Subject: Sortation robot with a cross-belt top

Hello,

We make parcel-sorting equipment and sell it through regional dealers to small depots. They have asked for a floor robot that carries one parcel on a short cross belt on a pedestal, drives to the right container and runs the parcel off to either side. We expect to sell 1,000 a year.

Parcels weigh up to 20 kg and measure up to 610 x 400 x 200 mm. Containers stand up to 800 mm high, and people load the belt by hand, so it may be no higher than 1,000 mm. A parcel should be off the belt within 1 second.

The floor carries code stickers on a 650 mm grid. An empty robot must turn on the spot without touching a neighbour doing the same. Container frames reach in at floor level, so below 300 mm the robot must stay within a 500 mm circle. Floors are dry, dusty concrete with dips of up to 3 mm.

It should travel at 2 m/s and make an emergency stop within 1.5 m, loaded, without tipping over. People walk on the floor. It must see them over at least 180 degrees ahead, and its stop functions must reach PL d under ISO 3691-4.

It runs at 48 V, for 6 hours on a charge, and recharges within 45 minutes. Our dock has two sprung contacts, 36 mm apart and 84 mm above the floor, and gives 54.6 V and 16 A.

Two people must be able to lift it, so 50 kg at most. A dealer's fitter should be able to change a wheel drive or the battery on site with hand tools.

We need a works cost below 6,000 euros.

Regards,
Product manager, sorting equipment

**Design reasoning**

**A tall load on a small footprint**

The hard part is 20 kg carried high above a base that must stay inside 500 mm. I put the belt at 884 mm, which clears an 800 mm container, so a 200 mm parcel has its centre at 984 mm. The base becomes 440 mm across, leaving 30 mm a side for steering error. I budget 40 kg for the robot, with an estimated centre of mass at 305 mm, still to be tested.

Weight belongs low. The chassis is a 10 mm steel plate with its underside 16 mm above the floor, and the battery stands on the rear castors' mounting plate. A cast base would also work, but it needs tooling. A laser-cut plate does not, and its mass is useful here, so the cost aim settles it.

**Which wheels carry, and which ones grip**

Two driven wheels on the turning axis let the robot spin on a sticker. If wheels and castors were all rigid, a 3 mm dip could leave a drive wheel hanging. If the castors were sprung, the post would nod. So the castors are rigid and each drive wheel hangs on its own sprung arm.

The spring gives 42 N at 166 mm from the pivot, and the wheel sits at 104 mm: 42 x 166/104 = 67 N. The drive's own weight adds an estimated 43 N, so a tyre presses 110 N. It loses about 4 N per mm of dip. A stronger spring would grip better, but it would take load off the castors, which keep the robot upright.

The emergency brakes hold 0.4 N m at each motor. Through 9:1, with gear losses helping, that is 0.4 x 9/0.94/0.075 = 51 N a tyre. Laden, 102 N on 60 kg gives 1.7 m/s2 and a stop from 2 m/s in 1.18 m, plus reaction time. The base then has to resist 1.7 x (40 x 0.305 + 20 x 0.984) = 54 N m.

Four corner castors, 109 mm ahead of and behind the axle, trail to a 96 mm lever. With 184 N on the braking wheels they hold (589 - 184) x 0.096 = 39 N m, and the robot nods. I add a middle castor at 177 mm front and rear. Its 164 mm lever holds 66 N m. The outer four, 140 mm to each side, stay for the belt's sideways throw. All six sit as far out as they can swivel inside the skirt.

The arm's pivot is 36 mm above the floor and 104 mm ahead of the axle, so braking takes only 36/104 = 0.35 of its force off the tyre.

**A drive short enough to leave the middle free**

The code camera must sit on the turning axis. That leaves about 100 mm between camera and wheel, and a 60 mm servo with brake and gearhead is longer than that. I use a frameless motor in a turned housing and put the planetary stage inside the wheel. The sun has 12 teeth and the ring 108. The carrier stands still and the ring turns the wheel.

Starting at 1.5 m/s2 laden needs 60 x 1.5/2 x 0.075 = 3.4 N m a wheel. The motor's 0.5 N m gives 0.5 x 9 x 0.94 = 4.2 N m continuously. Two 6004 bearings on a 20 mm stub carry the wheel, so the gears carry only torque. Gears, pins and shaft are 42CrMo4; housing and hub are turned 6061. In both of these, the bearing seats are cut in one chucking with the seats they must line up with.

**The belt deck**

A motor beside the deck would lengthen it. The end covers' corners now sweep a radius of 301 mm, and 35 mm more would make 328, over the half pitch of 325. So the motor goes inside the 50 mm drum, as a bought unit.

Sliding 20 kg on the stainless bed at a friction of 0.2 takes 39 N, and starting it at 2 m/s2 takes 40 N more: 79 x 0.0265 = 2.1 N m against 3 N m rated. The idler moves 5 mm each way on jack screws. The belt stands 3 mm above the end covers, so a parcel wider than the belt still lies on it.

Sideways, the base starts to heel at (589 - 220) x 0.14 = 52 N m. Starting the parcel asks 20 x 2 x 0.984 = 39 N m, and its weight over the roller 20 x 9.81 x 0.17 = 33 N m. If the drum is cut off just then, the parcel coasts against 39 N and the sum is 72 N m. The robot heels, but does not go over until about 589 x 0.14 = 82 N m. That is close with people about, but the push is short. The sum passes 52 N m only once the parcel is (52 - 39)/196 = 0.07 m out, and the last 0.1 m to the roller take it at most √(2 x 0.1/1.96) = 0.32 s, at any belt speed. About the castors, robot and parcel have at least 40 x 0.305² + 20 x 0.984² = 23 kg m2. The 20 N m too many tilt them by at most 20/23 x 0.32²/2 = 0.045 rad and leave them 20 x 0.045 = 0.9 J. They go over at (0.14 - 20 x 0.17/60)/0.53 = 0.157 rad, and getting there takes another 589 x 0.53 x (0.157 - 0.045)²/2 = 2 J. A tipping test with the drum cut off must confirm this.

The same event puts about 65 N m on the post's foot. I size the joint for 150 N m, to cover knocks. The post is 115 x 3 mm aluminium tube, where 150 N m makes only 5 MPa. The tube isn't the weakest part: the welds and the 4 mm post support with its feet must still be worked out for that load. Foot, head and four gussets are laser-cut and welded on, then foot and head are drilled in one jig so that the deck lines up with the base.

**Skins and sheet**

At 1,000 a year, moulds pay for the shells, skirt, end covers and lenses. The base cover splits at the post, because a one-piece cover could only come off with the deck. Most of the frame is laser-cut or folded sheet, which needs no tooling of its own.

**Stopping, power and cables**

The safety scanner looks out through a slot in the front shell. Two stop channels run through both red buttons and the scanner. Either one opens the contactor, takes the supply from the gate drivers and applies both brakes, without the controller. A full battery cannot take braking energy, so a 50 W resistor does.

The pack is 48 V and 8.4 Ah, 403 Wh. One 7 mm cable climbs the post through grommets in 40 mm holes. Motor leads are looped to follow the arms, and the covers' leads have slack so that they can be unplugged while the covers stand off.

**Putting it together and taking it apart**

Camera, switchgear and post support go onto the chassis first. Each drive is built on its arm and pivot fork, slides in sideways, drops its two dowels into the chassis and takes two screws. Springs, castor bridges, skirt, main board and battery follow, then post, underpan, conveyor, end covers and shells. To change a drive, the fitter removes shells, skirt, the shelf under the scanner slot, front bridge, spring guide and the two fork screws. The battery needs the rear shell and two nuts.

**Check against the brief**

- Parcel: 20 kg is met on drum torque. The largest parcel lies on the belt but sweeps 729 mm in a turn, so traffic control must keep the next cells free.
- Unloading: met for parcels near the middle. The belt reaches 1 m/s in 0.5 s, and a 610 mm parcel lying along it is off in about 0.75 s. But 20 kg loaded over 0.07 m toward the far side heel the robot at the start (39 + 196 x 0.07 = 53 N m against 52), so the belt must first creep them to the middle; that control is still to be worked out.
- Heights: met, 884 mm, between the 800 of the containers and the 1,000 allowed.
- Turning: met, a 602 mm circle empty on the 650 mm grid, and 440 mm at the base. The rear edge named below comes on top, and must still leave room for steering error within the 500 mm; to be checked.
- Speed: met, 255 rpm on a 150 mm wheel is 2 m/s. If braking on dust or in a dip lowers it, this need is missed.
- Emergency stop: missed as long as a heavy parcel can ride too far forward, or a dip can upset the stop as shown below. With the parcel near the middle it takes 1.18 m plus reaction time, to be tested. Margins are thin: 31 against 34 N m empty, and 64 against 66 with the parcel 50 mm forward. Further forward, 20 kg would make the robot nod, so heavy parcels must be loaded near the middle. Load cells between post head and underpan must keep the robot from driving off otherwise, at a limit set by tipping tests. Still to be worked out are cells that stand a knock of 150 N m and yet feel the last 2 N m of that margin, and their fixing and wiring. The post must be shortened by their height, so that the load sits no higher.
- Dips: the wheels can drop 5.4 mm, so contact is met. Braking in a 3 mm dip asks a friction of 51/80 = 0.64, and on dust a tyre may slide; to be tested. If it does, the top speed must drop below 2 m/s until the stop fits into 1.5 m.
- View: met ahead, about 205 degrees. The robot is blind behind, so it may reverse only to dock, at 0.1 m/s. The controller's docking speed is still 0.3 m/s and must be lowered. A pressure-sensitive edge across the rear must act on both stop channels. From 0.3 m/s the laden robot would run on 0.3²/(2 x 1.7) = 26 mm plus reaction after a touch, and an edge that gives way so far would use up the 30 mm for steering error. From 0.1 m/s it runs on 3 mm plus reaction, and tests must show how thick the edge has to be.
- PL d: missed as long as nothing stops the robot for a person behind it. The scanner is rated for it; the whole chain, with the rear edge, is still to be assessed.
- Running time: 6 hours allows 67 W on average, to be tested. Charging takes 8.4/16 h = 32 minutes before any taper, to be tested.
- Dock: the contacts sit at 36 and 84 mm as asked, but the rear edge will stand in front of them. It must be checked that the dock's sprung contacts reach them before the edge touches the dock.
- Mass: 40 kg budgeted of the 50 allowed, to be weighed with load cells and rear edge.
- Service: met, with hand tools.
- Cost: not costed, so 6,000 euros isn't shown until all parts and labour are priced. The plate chassis, folded sheet, bought castors and bought drum serve it.

Two weak spots remain. A belt cut off with 20 kg at its end heels the robot by up to 4 degrees, as the 0.9 J can carry it on from 0.045 to 0.075 rad, because the base allows no wider stance. If the tipping test fails, heavy parcels need a slower belt, and the buyer must be asked whether they may take over 1 second. And the 40 mm rigid castors want a flat floor, since the post magnifies every tilt. With the front middle castor over a 3 mm dip, the robot nods by 3/68 = 0.044 rad, which adds 589 x 0.53 x 0.044 = 14 N m to a laden stop. Even with the parcel in the middle that makes 68 N m, more than the 66 the castor holds, and the empty robot gets 31 + 392 x 0.305 x 0.044 = 36 N m against 34. A loading limit alone can't cure this: weaker brakes, and a lower top speed if the stop then passes 1.5 m, must be worked out.

The model that follows has neither the load cells nor the rear edge. Both hold up its release, and so do the choice of weaker brakes, the tipping tests and the braking test on dust.

design.py (build123d, millimetres) builds the pieces and their assembly, and ends with product, the parts list, where each made piece names the folder of its shop programs. Its other words: bodies: what moves as one, the first standing still; joins: how the copies of a body hold; joints: a tree, each at 0 in the pose drawn; stops: copies that meet at the end of a range; couples: gears, screws, belts and cables; rolls: how it runs on the floor; springs: their two ends; cables: drawn only; order: each copy with the way it comes from, and how far; show: about six seconds of the product at work; along: threaded on before the wire is fixed; carries: the load of its use; yearly: how many are made in a year; spec: the ratings, loads, sizes and flows of such a product; drives: what moves each axis; tools: tool points with their payload; tolerances: datums, sizes and fits that matter, by piece. Part 1 of 3:

FILE: design.py
"""Pedestal sortation robot: differential-drive base, post and cross-belt deck. The front is -y, the belt runs along x."""

import math
from functools import cache

from build123d import *


# ---------------------------------------------------------------- base shells and skirt
BASE_R, BASE_FLAT, BASE_CORNER = 220, 199, 60  # plan at the shells' rim
RIM_Z, TOP_Z, SHOULDER = 35, 222, 46
WALL, SHELL_DRAFT, DRAFT = 3, 1.5, 1
SEAM, LAP = 0.8, 4
SLOT_Z, SLOT_H, SLOT_Y, SLOT_RIB_X = 111, 17, -126, 142
SHELL_SCREW = (78.5, 13.5)
SHELL_WELL_D, SHELL_WELL_DEEP = 8.6, 3
SOCKET_RECESS, SOCKET_Y, SOCKET_PITCH = (70, 36, 4), -99, 31
HATCH, HATCH_Y = (54, 30, 1), 119
DOCK_WINDOW, DOCK_Z, DOCK_PITCH = (66, 28), 84, 36
SKIRT_Z, SKIRT_TOP, SKIRT_INSET = 15, 42, 4
SKIRT_LEDGE, SKIRT_BEAD, RIM_GAP = 4, 3, 0.5
SKIRT_SCREWS = [(s * x, y) for x, y in ((88, -181), (179, -82)) for s in (-1, 1)]
PANEL_T, PANEL_HOLE = 1, 16.2  # panel hole of 16 mm switches and sockets

# ---------------------------------------------------------------- base frame
CHASSIS_Z, CHASSIS_T, CHASSIS_INSET = 16, 10, 8
FLOOR = CHASSIS_Z + CHASSIS_T
FRAME_T = 4  # sheet and inner bend radius of the support
WHEEL_NOTCH = (116, 130)  # from this x outward, so long
# Six castors, as far out as they can swivel inside the skirt: the middle ones take starts and stops, the outer ones the belt's throw.
BRIDGE_CASTORS, CASTOR_WELL, CASTOR_MOUTH = [(-140, 109), (0, 177), (140, 109)], 71, 44
CASTOR_D, CASTOR_W, CASTOR_H, CASTOR_OFF, CASTOR_PLATE, CASTOR_T, CASTOR_HOLES = 40, 18, 52, 13, 50, 2, 38
BRIDGE_T, BRIDGE_HALF, BRIDGE_NOTCH = 6, 168, 14  # the notches let a key reach the skirt's screws
BRIDGE_EDGE = [(86, 110), (106, 83), (BRIDGE_HALF, 83)]  # the inner edge: behind the swing arms, then beside the tyres
BRIDGE_TOP, PILLAR_D, PILLAR_L = CASTOR_H + BRIDGE_T, 18, CASTOR_H - FLOOR
BRIDGE_SCREWS = [(s * x, y) for s in (-1, 1) for x, y in ((120, 150), (50, 188))]
BRIDGE_POINTS = [(-102, 137), (102, 137)]  # studs for the battery strap or the slot shelf
SUPPORT_TOP, SUPPORT_HALF, SUPPORT_FOOT, SUPPORT_WING = 166, 92, 129, (170, 50)
SUPPORT_SCREWS = [(x, s * 117) for s in (-1, 1) for x in (-27, 0, 27)]
HAND_HOLE, HAND_HOLE_Z, CLINCH_HOLE = (84, 72), 106, 8.7  # the hole of a clinch nut M6
WING_BOARD_X, MAIN_BOARD_Z, BASE_STANDOFF = 138, 110, 10
CAMERA_HOLE, CAMERA_PLATE, CAMERA_POSTS, CAMERA_SCREWS = 56, 72, 60, [(-20, -20), (20, 20)]
THIN = 2  # sheet of strap, shelf and camera plate
POST_40, POST_50 = 40, 50  # hexagon standoffs
CAMERA_Z = FLOOR + POST_40  # the sealed camera looks straight at the floor, through an open hole
SCANNER_Y, SCANNER_SCREWS = -166, [(-22, 143), (22, 143)]
SHELF_Z, SHELF_R, SHELF_BACK = BRIDGE_TOP + POST_50, 213, (138, 32)
BATTERY, BATTERY_Y, PAD, PAD_T, PAD_ROWS = (160, 82, 100), 137, (150, 20), 5, (121, 163)
PAD_FITTED = 3.4  # the strap squeezes the soft foam by a third, above and below the pack
BATTERY_Z, STRAP_H = BRIDGE_TOP + PAD_FITTED, BATTERY[2] + 2 * PAD_FITTED
CONTACTOR_Y, FUSE_Y, GEAR_EARS = -62, 62, 56
RESISTOR, RESISTOR_AT, RESISTOR_EARS = (16, 50, 16), (78, 146), (21.4, 39.7)  # on the front bridge; hole pitches of the 50 W aluminium case
ANTENNA, ANTENNA_AT = (40, 15, 1), (95, -100)  # under the front shell's top, 40 or more from any metal; the shell's silver is a mica paint
DOCK_BLOCK, DOCK_Y, DOCK_THREAD = (80, 15, 46), 198, 16  # on the rear bridge
DOCK_SCREWS = [(-33, DOCK_Y), (33, DOCK_Y)]
CONTACT, CONTACT_BELOW, CONTACT_SCREWS, TERMINAL_AT = (20, 56, 4), 18, (-12, 12), 30  # a flat bar; heights from the window's middle
LUG_T, WASHER_T, SPRING_WASHER_T = 1.7, 1, 1.2

# ---------------------------------------------------------------- wheel drives
WHEEL_D, TYRE_W, TRACK = 150, 35, 330
AXLE_Z = WHEEL_D / 2
MODULE, SUN_TEETH, PLANET_TEETH, RING_TEETH, SHIFT, BACKLASH, GEAR_W = 0.8, 12, 48, 108, 0.3, 0.05, 8
RATIO = RING_TEETH / SUN_TEETH  # the carrier stands still, the ring turns the wheel
PLANET_R = MODULE * (SUN_TEETH + PLANET_TEETH) / 2
SPACER_R, SPACER_L, CAP_SCREW_R, BRAKE_SCREW_R, RING_SCREW_R = 33, 12, 35, 20, 48.5
LEAD_NOTCH, LEAD_AT, HOUSING_THREADS, HUB_THREAD = (10, 12), 7, (13.5, 10.5), 9.5  # the motor's leads are laid into the notch with their plugs on
# Where each piece begins along the axle, from the robot's middle; for the stator, where it ends against the housing's step.
SHAFT_X, ARM_X, CAP_X, HOUSING_X, STATOR_X, HUB_X = 44, 75, 78, 86, 112, 121
MOTOR_BEARING_X, TAIL_BEARING_X, GEAR_X, STUB_X, WHEEL_BEARING_X = 118, 82, 137, 147, 159
HOUSING_D, HOUSING_L, PIN_SUNK, BRAKE_L, STUB_CHEEK = 80, 49, 7, 25, 6
PRELOAD_WASHER, PRELOAD_GAP = (21.6, 17.8, 0.3), 1.2  # wave washer for a bearing 608, and its working height
HUB_SEAT, HUB_SEAT_BAND = 41.98, 0.012  # 42 N7 for bearings 6004, whose outer rings turn with the hub
SEAL, LAND = (95, 110, 10), (34, 46)  # shaft seal DIN 3760, and its land on the housing: wider than the planets, so that the wheel comes off with its seal
KEY, KEY_AT, KEY_FLOOR = (8, 2), 30, 1.8  # DIN 6885 A 2 x 2 x 8
ARM_T, ARM_RING, ARM_BOSS, TAB_Z, TAB_W, TAB_END = 6, 41, 14, 43, 34, 118
# The pivot lies low and far ahead: braking takes only 0.35 of its force off the wheel's load.
PIVOT_Y, PIVOT_Z, PIVOT_X, PIVOT_L, PIVOT_PLAY, SPIGOT_D = -104, 36, 70, 32, 0.2, 16
# Each arm swings by itself, on a short shaft in a fork whose two eyes are reamed in one pass.
BUSH_D, BUSH_FLANGE, PIVOT_BORE, PIVOT_SHAFT_D, PIVOT_SHAFT_L, PIVOT_GROOVE = 12, 1, 10, 9.96, 59, (9.6, 1.1)  # groove of DIN 471 10 x 1
BLOCK, BLOCK_BEHIND, FORK_DEEP, FORK_R = (52, 55, 20), 9, 25, 2  # its eyes end so far behind the pivot
FORK_GAP = PIVOT_L + 2 * (BUSH_FLANGE + PIVOT_PLAY)
BLOCK_SCREWS, BLOCK_DOWELS, DOWEL_OUT = [(-17, -25), (17, -25)], [(-19, -38), (19, -38)], 6  # from the middle of the pivot
ARM_WINDOW, ARM_KNEE = (14, 40), (-80, 30.5)  # the arm's boss dips into the chassis; behind this (y, z) the arm is clear of it
SPRING_X, SPRING_Y, SPRING_D, SPRING_WIRE, SPRING_L, SPRING_FREE, SPRING_COILS = 105, 62, 22, 2, 53, 80, 13  # 42 N; with its own weight a wheel presses 110 N, and 4 N less for each mm of a dip
GUIDE_L, BUFFER_H, BUFFER_GAP, SWING = 80, 8, 9, 3  # 3 degrees are 5.4 mm at the wheel

# ---------------------------------------------------------------- post
POST_D, POST_WALL = 115, 3
FOOT_D, FOOT_T, FOOT_PCD, HARNESS_HOLE = 176, 10, 150, 40
FOOT_DOWELS, HEAD_DOWELS = [(38, 66), (-38, -66)], [(110, 18), (-110, -18)]  # they centre and clock the post and the deck
FOOT_TOP, FLANGE_HOLE = SUPPORT_TOP + FOOT_T, HARNESS_HOLE + 10  # the flanges clear the grommets
PAN_Z, HEAD_T, HEAD_ARM, HEAD_ARM_W = 800, 8, 160, 60
POST_TOP = PAN_Z - HEAD_T
GUSSET, GUSSET_T = 95, 5
HEAD_SCREWS = [p for s in (-1, 1) for t in (-18, 18) for p in ((s * 140, t), (t, s * 140))]

# ---------------------------------------------------------------- deck
COVER, COVER_R, COVER_EDGE, COVER_Y, COVER_Z = (400, 84, 35), 20, 8, 195, 839
FACE_Z, FACE_SCREW_X, TOP_SCREW_X, TOP_SCREW_Y = 832, 131.5, 87.5, 208
FACE_WELL_D, STOP_WELL_D, STOP_WELL_DEEP, PANEL_FLOOR = 9, 40, 13, 2.5
FACE_WELL_DEEP = 7  # the face screws end flush with the end plate, clear of the belt's edge
BUTTON_RECESS, BUTTON_X, BUTTON_PITCH, BUTTON_Z = (70, 30, 2.5), 80, 22, 830
LENS_X, LENS_Z, LENS_H, LENS_RIM = 147, 840.5, 15, 4
LAMP_X, LAMP_Z, LAMP_SCREWS, LAMP_BOSS_H = 169, 824, 26, 9
ROLLER_D, ROLLER_X, ROLLER_Z, ROLLER_L, ROLLER_WALL, ROLLER_SEAT = 50, 170, 857.5, 358, 2, 46.5  # the belt stands 3 above the covers, so that a wide box lies on it
BELT_W, BELT_T, CLEAT = 380, 1.5, [(-138, 26.5), (-172, 34.5), (-191, 14.5)]
STRIP, STRIP_Y, ROLLER_HALF = (6, 4), 185, 181  # guide strips K6 inside both edges of the belt run past the rollers' ends and track it
PAN_T, PAN_HALF, PAN_BEND, RAIL_TOP = 3, 193, 4, 817  # the rail stays 12 from the passing cleat
LIP_T, LIP_LEG, LIP_HOOK, LIP_L, LIP_LEAN = 1.6, 9, 2, 16, 30  # a rubber lip on it points at the roller, ends 2.5 from the belt and gives way to the cleat
PLATE_T, PLATE_Y, PLATE_HALF, PLATE_TOP = 4, 193, 186, 877.6
PLATE_EAR, EAR_TOP, STOP_WINDOW = (78, 30), 875, (24, 850)  # the window leaves room for the stop switch's plug
PAN_SCREWS = [(x, s * 177) for s in (-1, 1) for x in (-140, -50, 50, 140)]
BED_T, BED_HALF, BED_SIDE, BED_LIP, BED_SCREW_Z, BED_SCREW_X = 1.5, 140, 29, 14, 864, (-124, -24, 24, 124)
BED_STANDOFF, BED_STANDOFF_D = 14, 7.1  # they hold the bed between the guide strips
BED_TOP, BED_END = ROLLER_Z + ROLLER_D / 2, PLATE_Y - BED_STANDOFF + BED_T
AXLE_HALF, AXLE_FLATS, ROLLER_BEARING_Y, AXLE_PLAY = 207, 10, 170, 0.4
TAKE_UP = 5  # of the idler, each way: the belt's path is 827 to 847
DRUM_HALF, DRUM_CAP, LOCK_PLATE, LOCK_BEHIND = 209, 14, (40, 32), 8
JACK_X, JACK_BLOCK, JACK_SCREWS = 152, (12, 28), 18
DECK_BOARD_X, DECK_STANDOFF, HARNESS_NOTCH, SENSOR_HOLE, SENSOR_HOLE_D = -78, 8, (72, 18), (30, 845), 12
SENSOR_FACE, HOME_FACE, HOME_AT, CABLE_LANE, CLIP_Y = (20, 44), (10, 20), (-60, -130), 35, 100
CARTON, CARTON_AT = (75, 120, 50), (8, 23)

# ---------------------------------------------------------------- boards: length, width and their hole pitches
BOARD_T = 1.6
SERVO_BOARD, MAIN_BOARD, LAMP_BOARD = (80, 56, 72, 48), (132, 80, 124, 72), (38, 29)
LAMP_HOLE_Y = -8.5
SERVO_PLUGS = {"motor": (35, -10), "hall": (36.5, 3.5), "encoder": (24, 22), "power": (-35, -9)}
DECK_PLUGS = {"post": (35, -9), "drum": (35, 10), "load": (22, 22.5), "home": (12, 22.5), "stop": (1.5, 22.5), "right lamp": (-9, 22.5), "buttons": (-20, 22.5),
              "left lamp": (-36.5, 8), "rear stop": (18, -22), "rear lamps": (5, -22)}
MAIN_PLUGS = {"left": (-61, 21), "pack": (-57.5, 2), "dock": (-57.5, -24), "deck": (61, 20), "right": (61, 0), "camera": (62.5, -20),
              "left brake": (-47, 36.5), "coil": (-36, 36.5), "switch": (-18, 35), "service": (11, 36.5), "right brake": (23, 36.5),
              "resistor": (4, -32), "cut-out": (-62.5, -12), "scanner": (24, -33)}
RADIO_AT, RADIO_SOCKET = (39, 30), (6, 4.5)  # the radio module, and its coaxial socket from there
PEG_D, PEGS = 3, {2: (0,), 4: (0,), 6: (0,), 8: (-2.35, 2.35), 10: (-3.85, 3.85)}  # by their poles: Molex Mega-Fit 76825 (pack, dock) and Micro-Fit 43045
LAMP_PLUG = (0, -11)

UP = (Align.CENTER, Align.CENTER, Align.MIN)
DOWN = (Align.CENTER, Align.CENTER, Align.MAX)
THIRDS, SIXTHS = (0, 120, 240), range(30, 360, 60)


def polar(radius, degrees):
    return radius * math.cos(math.radians(degrees)), radius * math.sin(math.radians(degrees))


def grid(dx, dy, x=0, y=0):
    return [(x + i * dx / 2, y + j * dy / 2) for i in (-1, 1) for j in (-1, 1)]


def stepped(*steps, edge=0.5, bore=False):
    """The (r, z) line of a shaft or bore from z = 0, by (diameter, length) steps, with its outside corners chamfered."""
    way, line, z = (1 if bore else -1), [], 0
    for k, (d, length) in enumerate(steps):
        ends = []
        for other in (steps[k - 1][0] if k else None, steps[k + 1][0] if k + 1 < len(steps) else None):
            ends.append(edge if other is None else min(edge, max(way * (other - d) / 2, 0)))
        line += [(d / 2 + way * ends[0], z), (d / 2, z + ends[0]), (d / 2, z + length - ends[1]), (d / 2 + way * ends[1], z + length)]
        z += length
    line = [(round(r, 3), round(h, 3)) for r, h in line]
    return [p for k, p in enumerate(line) if not k or p != line[k - 1]]


def turned(outside, inside=None):
    with BuildPart() as part:
        with BuildSketch(Plane.XZ):
            Polygon(*outside, *(inside or [(0, outside[0][1]), (0, outside[-1][1])])[::-1], align=None)
        revolve(axis=Axis.Z)
    return part.part


def ring(outer, bore, length, edge=0.3):
    return turned(stepped((outer, length), edge=edge), stepped((bore, length), edge=edge, bore=True))


def folded(path, t, r, plane, half):
    """Sheet of thickness t along the middle line path, bent square with inner radius r, reaching half to each side of plane."""
    with BuildPart() as part:
        with BuildSketch(plane):
            with BuildLine():
                FilletPolyline(*path, radius=r + t / 2)
                offset(amount=t / 2, side=Side.BOTH, kind=Kind.INTERSECTION)
            make_face()
            for end, before in ((path[0], path[1]), (path[-1], path[-2])):  # square ends
                way = (Vector(end) - Vector(before)).normalized()
                with Locations(Vector(end) + way * t / 2):
                    Rectangle(t, t, mode=Mode.SUBTRACT)
        extrude(amount=half, both=True)
    return part.part


def blind_hole(d, depth):
    """A drilled hole from z = 0 downward, with the drill's point."""
    return turned([(0.01, -depth - 0.3 * d), (d / 2, -depth), (d / 2, 0)])


def tapped_hole(d, pitch, depth):
    """A blind thread from z = 0 downward, drilled three pitches deeper."""
    core = d - pitch
    return turned([(0.01, -depth - 3 * pitch - 0.3 * core), (core / 2, -depth - 3 * pitch), (core / 2, -depth), (d / 2, -depth), (d / 2, 0)])


def facing(origin, z, x=None):
    """A place whose z axis points along z."""
    return Plane(origin, x or ((1, 0, 0) if abs(z[0]) < 0.5 else (0, 0, 1)), z).location


# ================================================================ shells and skirt
def base_plan(inset):
    with BuildSketch() as plan:
        Circle(BASE_R - inset)
        Rectangle(2 * (BASE_FLAT - inset), 2 * BASE_R + 2, mode=Mode.INTERSECT)
        fillet([v for v in plan.vertices() if abs(v.Y) > 1], BASE_CORNER - inset)
    return plan.sketch


@cache
def dome(inset):
    """The base's skin, or a surface so far inside it. The rim is z = 0."""
    plan = base_plan(inset)
    with BuildPart() as body:
        extrude(plan, amount=TOP_Z - RIM_Z - inset, taper=SHELL_DRAFT)
        fillet(body.faces().sort_by(Axis.Z)[-1].edges(), SHOULDER - inset)
    return body.part


def shell_recesses(side):
    """What the mould's cavity sinks into the top of the front (-1) or rear (1) shell."""
    with BuildPart() as cuts:
        top = Plane.XY.offset(TOP_Z - RIM_Z)
        wells = [(s * SHELL_SCREW[0], side * SHELL_SCREW[1]) for s in (-1, 1)]
        size, y = (SOCKET_RECESS, SOCKET_Y) if side < 0 else (HATCH, HATCH_Y)
        with BuildSketch(top):
            with Locations(*wells):
                Circle(SHELL_WELL_D / 2)
        extrude(amount=-SHELL_WELL_DEEP, taper=DRAFT)
        with BuildSketch(top):
            with Locations(*wells):
                Circle(4.5 / 2)
        extrude(amount=-SHELL_WELL_DEEP - WALL)
        with BuildSketch(top):
            with Locations((0, y)):
                RectangleRounded(size[0], size[1], 1.5)
        extrude(amount=-size[2], taper=DRAFT)
        if side < 0:
            with BuildSketch(top):
                with Locations((-SOCKET_PITCH / 2, y), (SOCKET_PITCH / 2, y)):
                    Circle(PANEL_HOLE / 2)
            extrude(amount=-size[2] - WALL)
    return cuts.part


def shell_opening(side):
    """The scanner slot or the dock window, as the mould's slide draws it."""
    with BuildPart() as cut:
        if side < 0:
            with BuildSketch(Plane.XZ.offset(-SLOT_Y)):
                with Locations((0, SLOT_Z + SLOT_H / 2 - RIM_Z)):
                    Rectangle(2 * BASE_FLAT + 10, SLOT_H - 1)
            extrude(amount=160, taper=-0.6)
        else:
            with BuildSketch(Plane.XZ.offset(-BASE_R + 15)):
                with Locations((0, DOCK_Z - RIM_Z)):
                    RectangleRounded(*DOCK_WINDOW, 5)
            extrude(amount=-80, taper=-DRAFT)
    return cut.part


def shell_bosses(side):
    """What stands inside a shell: screw bosses, the floor of its recess and the slot's end walls."""
    with BuildPart() as inner:
        height = TOP_Z - RIM_Z
        with BuildSketch(Plane.XY.offset(height - SHELL_WELL_DEEP - WALL)):
            with Locations(*[(s * SHELL_SCREW[0], side * SHELL_SCREW[1]) for s in (-1, 1)]):
                Circle(SHELL_WELL_D / 2 + 2.2)
        extrude(amount=SHELL_WELL_DEEP + 1, taper=-DRAFT)
        size, y = (SOCKET_RECESS, SOCKET_Y) if side < 0 else (HATCH, HATCH_Y)
        with BuildSketch(Plane.XY.offset(height - size[2] - WALL)):
            with Locations((0, y)):
                RectangleRounded(size[0] + 5, size[1] + 5, 4)
        extrude(amount=size[2] + 1, taper=-DRAFT)
        if side < 0:
            with BuildSketch(Plane.XY.offset(SLOT_Z - RIM_Z)):
                with Locations(*[(s * (SLOT_RIB_X + 25), SLOT_Y + 0.8) for s in (-1, 1)]):
                    Rectangle(50, 1.3)
            extrude(amount=TOP_Z - SLOT_Z, taper=-0.5)
            add(dome(WALL / 2), mode=Mode.INTERSECT)
    return inner.part


def shell_lap(side):
    """The rear shell's tongue, or the rebate for it in the front shell."""
    body = dome(WALL / 2 + 0.1 * side)
    with BuildPart() as lap:
        add(body)
        with Locations((0, -LAP + min(side, 0) * 0.5, -1)):
            Box(3 * BASE_R, 2 * LAP + 1, TOP_Z, align=(Align.CENTER, Align.MIN, Align.MIN), mode=Mode.INTERSECT)
    return lap.part


def shell(side):
    skin, room, bosses, recesses, opening, lap = dome(0), dome(WALL), shell_bosses(side), shell_recesses(side), shell_opening(side), shell_lap(side)
    with BuildPart() as part:
        add(skin)
        with Locations((0, side * (BASE_R + SEAM / 2), -1)):
            Box(3 * BASE_R, 2 * BASE_R, TOP_Z, align=UP, mode=Mode.INTERSECT)
        add(lap, mode=Mode.ADD if side > 0 else Mode.SUBTRACT)
        add(room, mode=Mode.SUBTRACT)
        Cylinder(POST_D / 2 + 1, TOP_Z, align=UP, mode=Mode.SUBTRACT)
        add(bosses)
        add(recesses, mode=Mode.SUBTRACT)
        add(opening, mode=Mode.SUBTRACT)
    return part.part


def make_front_shell():
    return shell(-1)


def make_rear_shell():
    return shell(1)


LEDGE_Z, BEAD_Z = FLOOR - SKIRT_Z, RIM_Z - RIM_GAP - WALL - SKIRT_Z  # their undersides, above the skirt's lower edge


def skirt_band(inset, low, high, taper=0):
    plan = base_plan(inset)
    with BuildPart() as band:
        extrude(Plane.XY.offset(low) * plan, amount=high - low, taper=taper)
    return band.part


def make_skirt():
    """Half of the black rim. Its ledge lies on the chassis, its bead catches a shell that is leant on, and its top edge steadies it."""
    top, inner = SKIRT_TOP - SKIRT_Z, SKIRT_INSET + WALL
    bands = [skirt_band(SKIRT_INSET, 0, BEAD_Z, -DRAFT), skirt_band(SKIRT_INSET - SKIRT_BEAD, BEAD_Z, BEAD_Z + WALL), skirt_band(SKIRT_INSET - 0.3, BEAD_Z + WALL, top, DRAFT)]
    rooms, opening = [skirt_band(inner - 0.2, 0, LEDGE_Z, DRAFT), skirt_band(inner, LEDGE_Z + WALL, top, -DRAFT)], base_plan(inner + SKIRT_LEDGE)
    with BuildPart() as part:
        add(bands)
        fillet(part.faces().sort_by(Axis.Z)[0].edges(), 1.5)
        add(rooms, mode=Mode.SUBTRACT)
        with BuildSketch(Plane.XY.offset(LEDGE_Z)):
            add(opening)
            with Locations(*CASTORS):
                Circle(CASTOR_WELL / 2)
            with Locations(*SKIRT_SCREWS):
                Circle(11, mode=Mode.SUBTRACT)
                Circle(4.5 / 2)
        extrude(amount=WALL, mode=Mode.SUBTRACT)
        with BuildSketch(Plane.YZ):  # the ends have draft too
            Polygon((-0.6, -1), (-0.3, BEAD_Z), (-0.6, top + 1), (2 * BASE_R, top + 1), (2 * BASE_R, -1), align=None)
        extrude(amount=BASE_R, both=True, mode=Mode.SUBTRACT)
    return part.part


def panel(recess, holes=()):
    with BuildPart() as part:
        with BuildSketch():
            RectangleRounded(recess[0] - 0.8, recess[1] - 0.8, 1.5)
            for x in holes:
                with Locations(x):
                    Circle(PANEL_HOLE / 2, mode=Mode.SUBTRACT)
        extrude(amount=PANEL_T)
    return part.part


def make_socket_plate():
    return panel(SOCKET_RECESS, [(-SOCKET_PITCH / 2, 0), (SOCKET_PITCH / 2, 0)])


def make_hatch_plate():
    return panel(HATCH)  # takes the rating label; glued in, without tabs or screw


# ================================================================ base frame
def both_ends(points):
    return [*points, *[(-x, -y) for x, y in points]]


def outward(points):
    """Places whose x points away from the robot's middle."""
    return [Pos(x, y) * Rot(0, 0, math.degrees(math.atan2(y, x))) for x, y in points]


CASTORS, PILLARS = [(x, s * y) for s in (-1, 1) for x, y in BRIDGE_CASTORS], both_ends(BRIDGE_SCREWS)
BLOCKS = [(PIVOT_X, PIVOT_Y), (-PIVOT_X, PIVOT_Y)]
PIVOT_SCREWS, PIVOT_DOWELS = ([(x + dx, y + dy) for x, y in BLOCKS for dx, dy in points] for points in (BLOCK_SCREWS, BLOCK_DOWELS))
RESISTOR_SCREWS = [(RESISTOR_AT[0] + s * RESISTOR_EARS[0] / 2, RESISTOR_AT[1] + s * RESISTOR_EARS[1] / 2) for s in (-1, 1)]
GEAR_SCREWS = [(s * GEAR_EARS / 2, y) for y in (CONTACTOR_Y, FUSE_Y) for s in (-1, 1)]
FOOT_SCREWS = [polar(FOOT_PCD / 2, a) for a in SIXTHS]
SHELL_SCREWS = [(s * SHELL_SCREW[0], t * SHELL_SCREW[1]) for t in (-1, 1) for s in (-1, 1)]
WING_POSTS = [p for s in (1, -1) for p in grid(SERVO_BOARD[3], SERVO_BOARD[2], s * WING_BOARD_X)]
MAIN_POSTS = grid(*MAIN_BOARD[2:], 0, MAIN_BOARD_Z)


def make_chassis():
    plan = base_plan(CHASSIS_INSET)
    with BuildPart() as part:
        with BuildSketch():
            add(plan)
            with Locations(*[(s * (WHEEL_NOTCH[0] + 60), 0) for s in (-1, 1)]):
                RectangleRounded(120, WHEEL_NOTCH[1], 8, mode=Mode.SUBTRACT)
            with Locations(*CASTORS):
                Circle(CASTOR_WELL / 2, mode=Mode.SUBTRACT)
            with Locations(*outward(CASTORS)):  # the wells open to the rim
                Rectangle(CASTOR_WELL, CASTOR_MOUTH, align=(Align.MIN, Align.CENTER), mode=Mode.SUBTRACT)
            with Locations(*[(s * (ARM_X + ARM_T / 2), ARM_KNEE[0] - ARM_WINDOW[1] / 2) for s in (-1, 1)]):
                RectangleRounded(*ARM_WINDOW, 5, mode=Mode.SUBTRACT)
            Circle(CAMERA_HOLE / 2, mode=Mode.SUBTRACT)
        extrude(amount=CHASSIS_T)
        for d, points in (
            (8, SUPPORT_SCREWS),
            (5.1, PIVOT_DOWELS),
            (6, PILLARS + PIVOT_SCREWS + [(-SPRING_X, SPRING_Y), (SPRING_X, SPRING_Y)]),
            (4, both_ends(SKIRT_SCREWS) + grid(CAMERA_POSTS, CAMERA_POSTS) + GEAR_SCREWS),
        ):
            with Locations(*points):
                Hole(d / 2)
    return part.part


def make_castor_bridge():
    """A flat plate over three castors, on four pillars. Front and rear are alike."""
    with BuildPart() as part:
        with BuildSketch() as plan:
            half = [*BRIDGE_EDGE, (BRIDGE_HALF, BASE_R)]
            Polygon(*half, *[(-x, y) for x, y in half[::-1]], align=None)
            Circle(BASE_R - CHASSIS_INSET, mode=Mode.INTERSECT)
            with Locations(*outward([(x, -y) for x, y in SKIRT_SCREWS[:2]])):
                SlotCenterPoint((BRIDGE_NOTCH, 0), (0, 0), BRIDGE_NOTCH, mode=Mode.SUBTRACT)
            fillet([v for v in plan.vertices() if v.Y < BRIDGE_POINTS[0][1]], 5)
        extrude(amount=BRIDGE_T, dir=(0, 0, 1))
        castor_screws = [p for x, y in BRIDGE_CASTORS for p in grid(CASTOR_HOLES, CASTOR_HOLES, x, y)]
        for d, points in ((6.6, BRIDGE_SCREWS), (5.5, DOCK_SCREWS), (4, castor_screws + BRIDGE_POINTS), (3.4, SCANNER_SCREWS), (3, RESISTOR_SCREWS)):
            with Locations(*points):
                Hole(d / 2)
    return part.part


PILLAR_OUT, PILLAR_IN = stepped((PILLAR_D, PILLAR_L)), stepped((6.6, PILLAR_L), bore=True)


def make_bridge_pillar():
    return turned(PILLAR_OUT, PILLAR_IN)


def make_post_support():
    """A tall hat over camera and motors, with a wing for each servo board. Its feet stand on z = 0."""
    t, top, leg = FRAME_T, SUPPORT_TOP - FLOOR - FRAME_T / 2, SUPPORT_HALF - FRAME_T / 2
    wing_x, wing_y = SUPPORT_WING
    leg_w, foot_w, flat = MAIN_BOARD[0] / 2 + 4, 40, SUPPORT_HALF - 2 * t - 4
    hat = folded([(-SUPPORT_FOOT, t / 2), (-leg, t / 2), (-leg, top), (leg, top), (leg, t / 2), (SUPPORT_FOOT, t / 2)], t, t, Plane.YZ, leg_w)
    with BuildPart() as part:
        add(hat)
        with BuildSketch(Plane.XZ):
            half = [(foot_w, -1), (foot_w, 14), (leg_w + 1, 38), (leg_w + 1, SUPPORT_TOP)]
            Polygon(*half, *[(-x, z) for x, z in half[::-1]], align=None)
        extrude(amount=SUPPORT_FOOT + 1, both=True, mode=Mode.INTERSECT)
        with BuildSketch(Plane.XY.offset(top - t / 2)) as wings:
            quarter = [(wing_x, wing_y), (leg_w + 28, wing_y), (leg_w, flat)]
            half = [*quarter, *[(-x, y) for x, y in quarter[::-1]]]
            Polygon(*half, *[(-x, -y) for x, y in half], align=None)
            fillet([v for v in wings.vertices() if abs(v.X) > wing_x - 1], 6)
        extrude(amount=t)
        with BuildSketch(Plane.XY.offset(top - t / 2)):
            Circle(HARNESS_HOLE / 2)
            for d, points in ((CLINCH_HOLE, FOOT_SCREWS), (4.2, WING_POSTS), (5, FOOT_DOWELS)):
                with Locations(*points):
                    Circle(d / 2)
        extrude(amount=t, mode=Mode.SUBTRACT)
        with Locations(*SUPPORT_SCREWS):
            Hole(9 / 2)
        with BuildSketch(Plane.XZ.offset(SUPPORT_HALF)):
            with Locations(*[(x, z - FLOOR) for x, z in MAIN_POSTS]):
                Circle(4.2 / 2)
        extrude(amount=-t, mode=Mode.SUBTRACT)
        with BuildSketch(Plane.XZ.offset(-SUPPORT_HALF)):  # a hand reaches fuse and camera through the rear leg
            with Locations((0, HAND_HOLE_Z - FLOOR)):
                RectangleRounded(*HAND_HOLE, 16)
        extrude(amount=t, mode=Mode.SUBTRACT)
    return part.part


def make_battery_strap():
    top, leg, foot = STRAP_H + THIN / 2, BATTERY[0] / 2 + 1 + THIN / 2, BRIDGE_POINTS[1][0] + 8
    hat = folded([(-foot, THIN / 2), (-leg, THIN / 2), (-leg, top), (leg, top), (leg, THIN / 2), (foot, THIN / 2)], THIN, THIN, Plane.XZ, 11)
    side = BATTERY[1] / 2 + 0.4 + THIN / 2
    lugs = folded([(-side, top - 22), (-side, top), (side, top), (side, top - 22)], THIN, THIN, Plane.YZ, 15)  # keep the pack from sliding
    with BuildPart() as part:
        add(hat)
        add(lugs)
        with Locations(*[(x, 0) for x, _ in BRIDGE_POINTS]):
            Hole(4.5 / 2)
    return part.part


def make_battery_pad():
    with BuildPart() as part:
        Box(*PAD, PAD_T, align=UP)
    return part.part


def make_slot_shelf():
    """The dark floor and back of the scanner slot."""
    angle = folded([(-BASE_R, THIN / 2), (SLOT_Y + 3, THIN / 2), (SLOT_Y + 3, SHELF_BACK[1])], THIN, THIN, Plane.YZ, BASE_R)
    with BuildPart() as part:
        add(angle)
        with BuildSketch():
            Circle(SHELF_R)
            with Locations(*[(s * (SHELF_BACK[0] + 50), SLOT_Y + 19) for s in (-1, 1)]):
                Rectangle(100, 40, mode=Mode.SUBTRACT)
            with Locations((0, SCANNER_Y)):
                Circle(29, mode=Mode.SUBTRACT)
            with Locations(*[(x, -y) for x, y in BRIDGE_POINTS]):
                Circle(4.5 / 2, mode=Mode.SUBTRACT)
        extrude(amount=SHELF_BACK[1], mode=Mode.INTERSECT)
    return part.part


def make_camera_plate():
    with BuildPart() as part:
        with BuildSketch():
            RectangleRounded(CAMERA_PLATE, CAMERA_PLATE, 5)
            with GridLocations(CAMERA_POSTS, CAMERA_POSTS, 2, 2):
                Circle(4.5 / 2, mode=Mode.SUBTRACT)
        extrude(amount=THIN)
        Hole(40.4 / 2)  # pilots the camera's ring light
        with Locations(*CAMERA_SCREWS):
            Hole(3.4 / 2)
    return part.part


def make_dock_block():
    wide, thick, high = DOCK_BLOCK
    thread = tapped_hole(5, 0.8, DOCK_THREAD)
    with BuildPart() as part:
        Box(wide, thick, high, align=UP)
        with Locations(*[facing((s * DOCK_PITCH / 2, thick / 2, DOCK_Z - BRIDGE_TOP + up), (0, 1, 0)) for s in (-1, 1) for up in CONTACT_SCREWS]):
            Hole(4 / 2)
        with Locations(*[facing((x, 0, 0), (0, 0, -1)) for x, _ in DOCK_SCREWS]):
            add(thread, mode=Mode.SUBTRACT)
    return part.part


def make_dock_contact():
    """Two screws hold it on the block. Its cable is bolted to it above the block, metal on metal."""
    with BuildPart() as part:
        with Locations((0, -CONTACT_BELOW)):
            Box(*CONTACT, align=(Align.CENTER, Align.MIN, Align.MIN))
        with Locations(*[(0, up, CONTACT[2]) for up in CONTACT_SCREWS]):
            CounterSinkHole(4.5 / 2, 9 / 2, counter_sink_angle=90)
        with Locations((0, TERMINAL_AT)):
            Hole(5.5 / 2)
    return part.part


# ================================================================ wheel drive
BODY_R, LAND_R = HOUSING_D / 2, SEAL[0] / 2
HOUSING_OUT = [(BODY_R - 1, 0), (BODY_R, 1), (BODY_R, LAND[0]), (LAND_R - 0.5, LAND[0]), (LAND_R, LAND[0] + 0.5),
               (LAND_R, LAND[1] - 2), (LAND_R - 1, LAND[1]), (BODY_R, LAND[1]), (BODY_R, HOUSING_L - 0.5), (BODY_R - 0.5, HOUSING_L)]  # the long chamfer leads the seal's lip on
HOUSING_IN = stepped((61, 16), (60.06, 10), (58.4, 6), (28, 8), (23, 9), edge=0.3, bore=True)  # cap, stator, windings, bearing 6001
CAP_OUT = stepped((55.9, 3), (HOUSING_D, 5), (60.96, 3))
CAP_IN = stepped((11, 4 - PRELOAD_GAP), (22, 7 + PRELOAD_GAP), edge=0.3, bore=True)  # bearing 608 and its preload spring
SUN_D, PLANET_D = MODULE * (SUN_TEETH + 2 + 2 * SHIFT), MODULE * (PLANET_TEETH + 2 - 2 * SHIFT)
SUN_AT, SUN_W = GEAR_X - 1 - SHAFT_X, GEAR_W + 2
SHAFT_STEPS = (5.98, 38), (8.005, 7), (11, 11), (32.96, 14), (36, 2), (15, 2), (12.01, 8), (8, 10), (SUN_D, SUN_W)
SHAFT_OUT = stepped(*SHAFT_STEPS, edge=0.3)
PLANET_OUT, PLANET_IN = stepped((PLANET_D, GEAR_W), edge=0.3), stepped((18, 1), (21.99, 7), edge=0.3, bore=True)  # bearing 608
PIN_OUT = stepped((8.03, PIN_SUNK), (11, 3), (8.005, 7), (7.96, 7), edge=0.3)
RING_OUT, RING_TIP = stepped((105.85, GEAR_W)), MODULE * (RING_TEETH - 2 - 2 * SHIFT) + 0.3
RING_IN = [(RING_TIP / 2 - 0.1, 0), (RING_TIP / 2 - 0.1, GEAR_W)]
STUB_OUT, STUB_GROOVE = stepped((79, STUB_CHEEK), (25, 6), (19.99, 28)), (19, 36, 1.3)  # bearings 6004; groove of DIN 471 20 x 1.2
RIM_D, RIB_W, TYRE_AT = 136, 8, TRACK / 2 - HUB_X
HUB_OUT = stepped((120, 24), (RIM_D, TYRE_AT - 24 - RIB_W / 2), (RIM_D + 2, RIB_W), (RIM_D, 65 - TYRE_AT - RIB_W / 2))
HUB_IN, HUB_GROOVE = stepped(SEAL[1:], (106, 14), (89, 9), (HUB_SEAT, 29), (36, 3), bore=True), (44.5, 36.15, 1.85)  # groove of DIN 472 42 x 1.75
TUBE_X = PIVOT_X - PIVOT_L / 2
SHOULDER_AT = ARM_X - TUBE_X  # the arm is welded against the shoulder
TUBE_OUT, TUBE_IN = stepped((18, SHOULDER_AT), (SPIGOT_D, PIVOT_L - SHOULDER_AT)), stepped((BUSH_D, PIVOT_L), bore=True)
PIVOT_OUT, CLIP_OUT = stepped((PIVOT_SHAFT_D, PIVOT_SHAFT_L), edge=1), BLOCK[0] / 2 + 0.1
PIVOT_GROOVES = PIVOT_SHAFT_L / 2 - CLIP_OUT - PIVOT_GROOVE[1], PIVOT_SHAFT_L / 2 + CLIP_OUT  # where each begins
SEAT_L = FLOOR + GUIDE_L - (TAB_Z + ARM_T + BUFFER_GAP + BUFFER_H)
SEAT_OUT, SEAT_IN = stepped((17, SEAT_L - 4), (24, 4)), stepped((8.2, SEAT_L), edge=0.3, bore=True)


def tooth_outline(teeth, shift, thicker, inner, outer, phase=0):
    """The involute outline of an outside gear from radius inner to outer, as (point, point, point) arcs. A tooth stands at the angle phase."""
    pitch, angle = MODULE * teeth / 2, math.radians(20)
    base = pitch * math.cos(angle)
    involute = lambda a: math.tan(a) - a
    at_pitch = (MODULE * (math.pi / 2 + 2 * shift * math.tan(angle)) + thicker) / (2 * pitch)
    half = lambda r: math.degrees(at_pitch + involute(angle) - involute(math.acos(min(base / r, 1))))
    radii, step, arcs = (inner, (inner + outer) / 2, outer), 360 / teeth, []
    for k in range(teeth):
        mid = phase + k * step
        arcs.append([polar(r, mid - half(r)) for r in radii])
        arcs.append([polar(outer, mid + s * half(outer)) for s in (-1, 0, 1)])
        arcs.append([polar(r, mid + half(r)) for r in radii[::-1]])
        arcs.append([polar(inner, a) for a in (mid + half(inner), mid + step / 2, mid + step - half(inner))])
    return arcs


def toothed(arcs):
    return Face(Wire([Edge.make_three_point_arc(*arc) for arc in arcs]))


def ring_gaps():
    pitch = MODULE * (RING_TEETH / 2 - SHIFT)
    return tooth_outline(RING_TEETH, -SHIFT, BACKLASH, RING_TIP / 2 - 0.1, pitch + 1.25 * MODULE, 180 / RING_TEETH)


def tooth_gaps(teeth, shift, tip, phase=0):
    gear = toothed(tooth_outline(teeth, shift, -BACKLASH, tip / 2 - 2.25 * MODULE, tip / 2 + 0.05, phase))
    with BuildSketch() as gaps:
        Circle(tip / 2 + 1)
        add(gear, mode=Mode.SUBTRACT)
    return gaps.sketch


def make_motor_housing():
    blank, front, rear, pin = turned(HOUSING_OUT, HOUSING_IN), tapped_hole(5, 0.8, HOUSING_THREADS[0]), tapped_hole(4, 0.7, HOUSING_THREADS[1]), blind_hole(8, PIN_SUNK + 2)
    with BuildPart() as part:
        add(blank)
        with Locations(*[(*polar(SPACER_R, a + 60), HOUSING_L) for a in THIRDS]):
            add(front, mode=Mode.SUBTRACT)
        with Locations(*[(*polar(PLANET_R, a), HOUSING_L) for a in THIRDS]):
            add(pin, mode=Mode.SUBTRACT)
        with Locations(*[facing((*polar(CAP_SCREW_R, a), 0), (0, 0, -1)) for a in SIXTHS]):
            add(rear, mode=Mode.SUBTRACT)
        Box(BODY_R + 1, *LEAD_NOTCH, align=(Align.MIN, Align.CENTER, Align.MIN), mode=Mode.SUBTRACT)
    return part.part


def make_motor_cap():
    """Closes the motor, seats the tail bearing and is the brake's friction face."""
    blank = turned(CAP_OUT, CAP_IN)
    with BuildPart() as part:
        add(blank)
        with PolarLocations(CAP_SCREW_R, 6, 30):
            Hole(4.5 / 2)
        with PolarLocations(BRAKE_SCREW_R, 3):
            Hole(3 / 2)
    return part.part


def make_rotor_shaft():
    blank, gaps = turned(SHAFT_OUT), tooth_gaps(SUN_TEETH, SHIFT, SUN_D)
    with BuildPart() as part:
        add(blank)
        extrude(Plane.XY.offset(SUN_AT) * gaps, amount=SUN_W, mode=Mode.SUBTRACT)
        with BuildSketch(Plane((KEY_FLOOR, 0, KEY_AT), (0, 0, 1), (1, 0, 0))):
            SlotOverall(*KEY)
        extrude(amount=2, mode=Mode.SUBTRACT)
    return part.part


def make_planet():
    blank, gaps = turned(PLANET_OUT, PLANET_IN), tooth_gaps(PLANET_TEETH, -SHIFT, PLANET_D)
    with BuildPart() as part:
        add(blank)
        extrude(gaps, amount=GEAR_W, mode=Mode.SUBTRACT)
    return part.part


def make_planet_pin():
    return turned(PIN_OUT)


def make_ring_gear():
    blank, gaps = turned(RING_OUT), toothed(ring_gaps())
    with BuildPart() as part:
        add(blank)
        with PolarLocations(RING_SCREW_R, 6, 30):
            Hole(4.5 / 2)
        extrude(gaps, amount=GEAR_W, dir=(0, 0, 1), mode=Mode.SUBTRACT)
    return part.part


def groove(d, at, width, other):
    return turned([(max(d, other) / 2, at), (max(d, other) / 2, at + width)], [(min(d, other) / 2, at), (min(d, other) / 2, at + width)])


def make_stub_axle():
    """The planet carrier's outer cheek, with the axle that the wheel runs on."""
    blank, slot = turned(STUB_OUT), groove(*STUB_GROOVE, 22)
    with BuildPart() as part:
        add(blank)
        add(slot, mode=Mode.SUBTRACT)
        with PolarLocations(PLANET_R, 3):
            Hole(8 / 2)
        with Locations(*[(*polar(SPACER_R, a + 60), STUB_CHEEK) for a in THIRDS]):
            CounterSinkHole(5.5 / 2, 11.2 / 2, counter_sink_angle=90)
    return part.part


def make_wheel_hub():
    blank, slot, thread = turned(HUB_OUT, HUB_IN), groove(*HUB_GROOVE, 40), tapped_hole(4, 0.7, HUB_THREAD)
    with BuildPart() as part:
        add(blank)
        add(slot, mode=Mode.SUBTRACT)
        with Locations(*[facing((*polar(RING_SCREW_R, a), GEAR_X + GEAR_W - HUB_X), (0, 0, -1)) for a in SIXTHS]):
            add(thread, mode=Mode.SUBTRACT)
    return part.part


def make_tyre():
    """Polyurethane on the hub's rim, keyed by its rib; in the hub's coordinates."""
    rim = turned(HUB_OUT)
    with BuildPart() as part:
        with BuildSketch(Plane.XZ) as section:
            with BuildLine():
                low, high, edge = TYRE_AT - TYRE_W / 2, TYRE_AT + TYRE_W / 2, WHEEL_D / 2 - 0.6
                ThreePointArc((edge, low), (WHEEL_D / 2, TYRE_AT), (edge, high))
                Polyline((edge, high), (RIM_D / 2 - 1, high), (RIM_D / 2 - 1, low), (edge, low))
            make_face()
            fillet([v for v in section.vertices() if v.X > RIM_D / 2], 2.5)
        revolve(axis=Axis.Z)
        add(rim, mode=Mode.SUBTRACT)
    return part.part


def make_right_swing_arm():
    """X is the robot's y, Y its height above the axle. The tab at the free end takes the spring."""
    pivot, tab = (PIVOT_Y, PIVOT_Z - AXLE_Z), TAB_Z - AXLE_Z
    root, far = tab + 2 * ARM_T, SPRING_Y + TAB_W / 2
    foot = folded([(root + 8, ARM_T / 2), (tab + ARM_T / 2, ARM_T / 2), (tab + ARM_T / 2, TAB_END - ARM_X)], ARM_T, ARM_T, Plane.YZ.offset(SPRING_Y), TAB_W / 2)
    with BuildPart() as part:
        with BuildSketch():
            Circle(ARM_RING)
            with Locations(pivot):
                Circle(ARM_BOSS)
            on_boss = lambda degrees: Vector(pivot) + polar(ARM_BOSS, degrees)
            Polygon(polar(ARM_RING, 125), on_boss(125), on_boss(293), (ARM_KNEE[0], ARM_KNEE[1] - AXLE_Z), polar(ARM_RING, 273), align=None)
            Polygon((0, root + 4), (far, root + 4), (far, 4), polar(ARM_RING, 62), align=None)
            Circle(56.2 / 2, mode=Mode.SUBTRACT)
            with Locations(pivot):
                Circle(SPIGOT_D / 2 + 0.1, mode=Mode.SUBTRACT)
            with PolarLocations(CAP_SCREW_R, 6):
                Circle(4.5 / 2, mode=Mode.SUBTRACT)
        extrude(amount=ARM_T)
        add(foot)
        with Locations(facing((SPRING_Y, tab + ARM_T, SPRING_X - ARM_X), (0, 1, 0))):
            Hole(11 / 2, ARM_T)
    return part.part


def make_left_swing_arm():
    right = make_right_swing_arm()
    with BuildPart() as part:
        add(mirror(right, Plane.XY, mode=Mode.PRIVATE))
    return part.part


def make_pivot_tube():
    return turned(TUBE_OUT, TUBE_IN)


def make_pivot_shaft():
    (d, width), blank = PIVOT_GROOVE, turned(PIVOT_OUT)
    slots = [groove(d, at, width, 12) for at in PIVOT_GROOVES]
    with BuildPart() as part:
        add(blank)
        add(slots, mode=Mode.SUBTRACT)
    return part.part


def make_pivot_block():
    """A fork round the arm's tube. It stands on z = 0, with the middle of its bore over the origin."""
    with BuildPart() as part:
        with BuildSketch():
            with Locations((0, BLOCK_BEHIND)):
                Rectangle(*BLOCK[:2], align=(Align.CENTER, Align.MAX))
                RectangleRounded(FORK_GAP, 2 * FORK_DEEP, FORK_R, mode=Mode.SUBTRACT)
        extrude(amount=BLOCK[2])
        with Locations(facing((0, 0, PIVOT_Z - FLOOR), (1, 0, 0))):
            Hole(PIVOT_BORE / 2)
        chamfer([e for e in part.edges().filter_by(GeomType.CIRCLE) if e.is_closed and abs(e.arc_center.X) > FORK_GAP / 2 + 1], 0.3)
        for d, points in ((6.6, BLOCK_SCREWS), (5, BLOCK_DOWELS)):
            with Locations(*points):
                Hole(d / 2)
    return part.part


def make_spring_seat():
    return turned(SEAT_OUT, SEAT_IN)


def make_spring():
    with BuildPart() as part:
        Cylinder(SPRING_D / 2, SPRING_L, align=UP)
        Hole(SPRING_D / 2 - SPRING_WIRE)
    return part.part


# ================================================================ post
def make_post():
    with BuildPart() as part:
        Cylinder(POST_D / 2, POST_TOP - FOOT_TOP, align=UP)
        Hole(POST_D / 2 - POST_WALL)
    return part.part


def make_post_foot():
    with BuildPart() as part:
        Cylinder(FOOT_D / 2, FOOT_T, align=UP)
        for d, points in ((FLANGE_HOLE, [(0, 0)]), (6.6, FOOT_SCREWS), (4, SHELL_SCREWS), (5.1, FOOT_DOWELS)):
            with Locations(*points):
                Hole(d / 2)
    return part.part


def make_post_head():
    with BuildPart() as part:
        with BuildSketch() as cross:
            Rectangle(2 * HEAD_ARM, HEAD_ARM_W)
            Rectangle(HEAD_ARM_W, 2 * HEAD_ARM)
            fillet([v for v in cross.vertices() if max(abs(v.X), abs(v.Y)) < HEAD_ARM_W], 70)
            fillet([v for v in cross.vertices() if max(abs(v.X), abs(v.Y)) > HEAD_ARM - 1], 8)
        extrude(amount=HEAD_T)
        Hole(FLANGE_HOLE / 2)
        with Locations(*HEAD_SCREWS):
            Hole(6 / 2)
        with Locations(*HEAD_DOWELS):
            Hole(5 / 2)
    return part.part


def make_gusset():
    with BuildPart() as part:
        with BuildSketch():
            Polygon((0, -8), (0, -GUSSET), (3, -GUSSET), (GUSSET, -3), (GUSSET, 0), (8, 0), align=None)  # the corner clears the tube's seam
        extrude(amount=GUSSET_T, dir=(0, 0, 1))
    return part.part


# ================================================================ deck
def make_underpan():
    """The deck's floor. Its two turned-up edges are the rails under the rollers."""
    side, high = PAN_HALF - PAN_T / 2, RAIL_TOP - PAN_Z
    tray = folded([(-side, high), (-side, PAN_T / 2), (side, PAN_T / 2), (side, high)], PAN_T, PAN_BEND, Plane.XZ, PLATE_Y - 0.5)
    with BuildPart() as part:
        add(tray)
        for d, points in ((HARNESS_HOLE, [(0, 0)]), (6.6, HEAD_SCREWS), (5.2, HEAD_DOWELS), (4.5, PAN_SCREWS)):
            with Locations(*points):
                Hole(d / 2)
    return part.part

def make_nip_lip():
    """An extruded trim that hooks over the rail and is glued to its inside. The rail's top is y = 0, and the blade leans toward -x."""
    with BuildPart() as part:
        with BuildSketch() as section:
            with Locations((0, -LIP_HOOK)):
                RectangleRounded(PAN_T + 2 * LIP_T, LIP_HOOK + LIP_T, 0.8, align=(Align.CENTER, Align.MIN))
            with Locations((-PAN_T / 2, 0)):
                Rectangle(LIP_T, LIP_LEG, align=(Align.MAX, Align.MAX))
            with Locations(Location((0, 1, 0), (0, 0, 90 + LIP_LEAN))):
                SlotOverall(LIP_L, LIP_T, align=(Align.MIN, Align.CENTER))
            Rectangle(PAN_T, LIP_LEG, align=(Align.CENTER, Align.MAX), mode=Mode.SUBTRACT)
        extrude(section.sketch, amount=PLATE_Y - 1, both=True)
    return part.part


DECK_POSTS = grid(*SERVO_BOARD[2:], DECK_BOARD_X, COVER_Z)
JACK_POINTS = [(s * JACK_X, ROLLER_Z + t * JACK_SCREWS / 2) for s in (-1, 1) for t in (-1, 1)]


def make_end_plate():
    """Y is the height above the cover's middle, Z points out of the deck. The lower flange stands on the pan, the upper one takes the cover."""
    t, low, high = PLATE_T, PAN_Z + PAN_T - COVER_Z, PLATE_TOP - COVER_Z
    zed = folded([(low + t / 2, -26), (low + t / 2, t / 2), (high - t / 2, t / 2), (high - t / 2, 23)], t, t, Plane.YZ, PLATE_HALF)
    with BuildPart() as part:
        add(zed)
        with BuildSketch():
            with Locations((0, (low + high) / 2)):
                RectangleRounded(2 * PLATE_HALF, high - low - 4 * t - 1, 8)
            with Locations((0, low)):
                Rectangle(310, 30)
            with Locations((0, high)):
                Rectangle(2 * TOP_SCREW_X + 30, 30)
            with Locations((0, low)):
                RectangleRounded(HARNESS_NOTCH[0], 2 * HARNESS_NOTCH[1], 4, mode=Mode.SUBTRACT)
                RectangleRounded(STOP_WINDOW[0], 2 * (STOP_WINDOW[1] - COVER_Z - low), 6, mode=Mode.SUBTRACT)
        extrude(amount=30, both=True, mode=Mode.INTERSECT)
        with BuildSketch():
            with Locations(*[(s * (PLATE_HALF - PLATE_EAR[0] / 2), EAR_TOP - PLATE_EAR[1] / 2 - COVER_Z) for s in (-1, 1)]):
                RectangleRounded(*PLATE_EAR, 5)
        extrude(amount=t)
        with BuildSketch():
            with Locations(*[(s * ROLLER_X, ROLLER_Z - COVER_Z) for s in (-1, 1)]):
                RectangleRounded(12 + 2 * TAKE_UP, AXLE_FLATS + AXLE_PLAY, 1.5)
            face_screws = [(-FACE_SCREW_X, FACE_Z), (FACE_SCREW_X, FACE_Z)]
            for d, points in ((4, JACK_POINTS + face_screws), (SENSOR_HOLE_D, [SENSOR_HOLE]), (4.2, DECK_POSTS), (4.5, [(x, BED_SCREW_Z) for x in BED_SCREW_X])):
                with Locations(*[(x, z - COVER_Z) for x, z in points]):
                    Circle(d / 2)
        extrude(amount=t, mode=Mode.SUBTRACT)
        with Locations(*[facing((x, low, y - PLATE_Y), (0, -1, 0)) for x, y in PAN_SCREWS if y > 0]):
            Hole(4 / 2, t)
        with Locations(*[facing((s * TOP_SCREW_X, high, TOP_SCREW_Y - PLATE_Y), (0, 1, 0)) for s in (-1, 1)]):
            Hole(3 / 2, t)
    return part.part


def make_slider_bed():
    """A shallow tray, upside down; its top is z = 0."""
    t, end, side = BED_T, BED_END - BED_T / 2, BED_HALF - BED_T / 2
    along = folded([(-end, -BED_SIDE), (-end, -t / 2), (end, -t / 2), (end, -BED_SIDE)], t, t, Plane.YZ, BED_HALF - 5)
    across = folded([(-side, -BED_LIP), (-side, -t / 2), (side, -t / 2), (side, -BED_LIP)], t, t, Plane.XZ, BED_END - 5)
    with BuildPart() as part:
        add(along)
        add(across)
        with Locations(*[facing((x, 0, BED_SCREW_Z - BED_TOP), (0, 1, 0)) for x in BED_SCREW_X]):
            Hole(BED_STANDOFF_D / 2)  # for clinch standoffs M4
        with BuildSketch():  # the load sensor feels through the belt, and the home sensor finds the foil tag in it
            for face, where in ((SENSOR_FACE, (0, 0)), (HOME_FACE, HOME_AT)):
                with Locations(where):
                    RectangleRounded(face[0] + 1, face[1] + 1, 3.5)
        extrude(amount=-t, mode=Mode.SUBTRACT)
    return part.part


ROLLER_SEAT_L, PLUG_L = 13, 12
ROLLER_OUT = stepped((ROLLER_D, ROLLER_L), edge=0.25)
ROLLER_IN = stepped((ROLLER_SEAT, ROLLER_SEAT_L), (ROLLER_D - 2 * ROLLER_WALL, ROLLER_L - 2 * ROLLER_SEAT_L), (ROLLER_SEAT, ROLLER_SEAT_L), edge=0.25, bore=True)
PLUG_OUT, PLUG_IN = stepped((ROLLER_SEAT + 0.05, PLUG_L), (ROLLER_D - 0.4, ROLLER_HALF - ROLLER_L / 2)), stepped((27.99, 11), (22, 3), bore=True)  # bearing 6001
AXLE_END = AXLE_HALF - ROLLER_BEARING_Y + AXLE_PLAY / 2
AXLE_OUT = stepped((11.99, AXLE_END), (16, 2 * (AXLE_HALF - AXLE_END)), (11.99, AXLE_END), edge=0.3)
FLAT_L = AXLE_HALF - PLATE_Y + AXLE_PLAY


def make_roller_tube():
    return turned(ROLLER_OUT, ROLLER_IN)


def make_roller_plug():
    return turned(PLUG_OUT, PLUG_IN)


def make_idler_axle():
    blank = turned(AXLE_OUT)
    with BuildPart() as part:
        add(blank)
        with Locations(*[(s * (AXLE_FLATS / 2 + 2), 0, z) for s in (-1, 1) for z in (0, 2 * AXLE_HALF)]):
            Box(4, 14, 2 * FLAT_L, mode=Mode.SUBTRACT)
    return part.part


def make_lock_plate():
    """The drum's torque arm: it takes the flats of the shaft, whose nut clamps it to the end plate."""
    with BuildSketch() as eye:
        Circle(12.2 / 2)
        Rectangle(14, AXLE_FLATS + 0.1, mode=Mode.INTERSECT)
    with BuildPart() as part:
        with BuildSketch():
            with Locations((-LOCK_BEHIND, 0)):
                RectangleRounded(*LOCK_PLATE, 6, align=(Align.MIN, Align.CENTER))
            with GridLocations(1, JACK_SCREWS, 1, 2):
                Circle(4.5 / 2, mode=Mode.SUBTRACT)
            with Locations((ROLLER_X - JACK_X, 0)):
                add(eye.sketch, mode=Mode.SUBTRACT)
        extrude(amount=PLATE_T)
    return part.part


def make_jack_block():
    side, high = JACK_BLOCK
    with BuildPart() as part:
        Box(side, high, side, align=UP)
        with GridLocations(1, JACK_SCREWS, 1, 2):
            Hole(4.5 / 2)
        with Locations(facing((0, 0, side / 2), (1, 0, 0))):
            Hole(5 / 2)
    return part.part


@cache
def cover_body(inset):
    """An end cover's skin, or a surface so far inside it. The open rim is z = 0."""
    with BuildPart() as body:
        with BuildSketch():
            RectangleRounded(COVER[0] - 2 * inset, COVER[1] - 2 * inset, COVER_R - inset)
        extrude(amount=COVER[2] - inset, taper=DRAFT)
        fillet(body.faces().sort_by(Axis.Z)[-1].edges(), COVER_EDGE - inset)
    return body.part


FACE_Y, FACE_SEAT = FACE_Z - COVER_Z, PLATE_Y + PLATE_T - COVER_Y
FACE_POINTS = [(-FACE_SCREW_X, FACE_Y), (FACE_SCREW_X, FACE_Y)]
BUTTONS = [(BUTTON_X + k * BUTTON_PITCH, BUTTON_Z - COVER_Z) for k in (-1, 0, 1)]
LAMP_POINTS = [(s * LAMP_X + t * LAMP_SCREWS / 2, LAMP_Z - COVER_Z) for s in (-1, 1) for t in (-1, 1)]
LAMP_SEAT = COVER[2] - WALL - LAMP_BOSS_H


def lens_window(play=0):
    with BuildPart() as cut:
        with BuildSketch(Plane.XY.offset(LENS_RIM + play)):
            with Locations((LENS_X + 40, LENS_Z - COVER_Z)):
                RectangleRounded(80 - 2 * play, LENS_H - 0.6 - 2 * play, 1.5 - play)
        extrude(amount=COVER[2], taper=-DRAFT)
    return cut.part
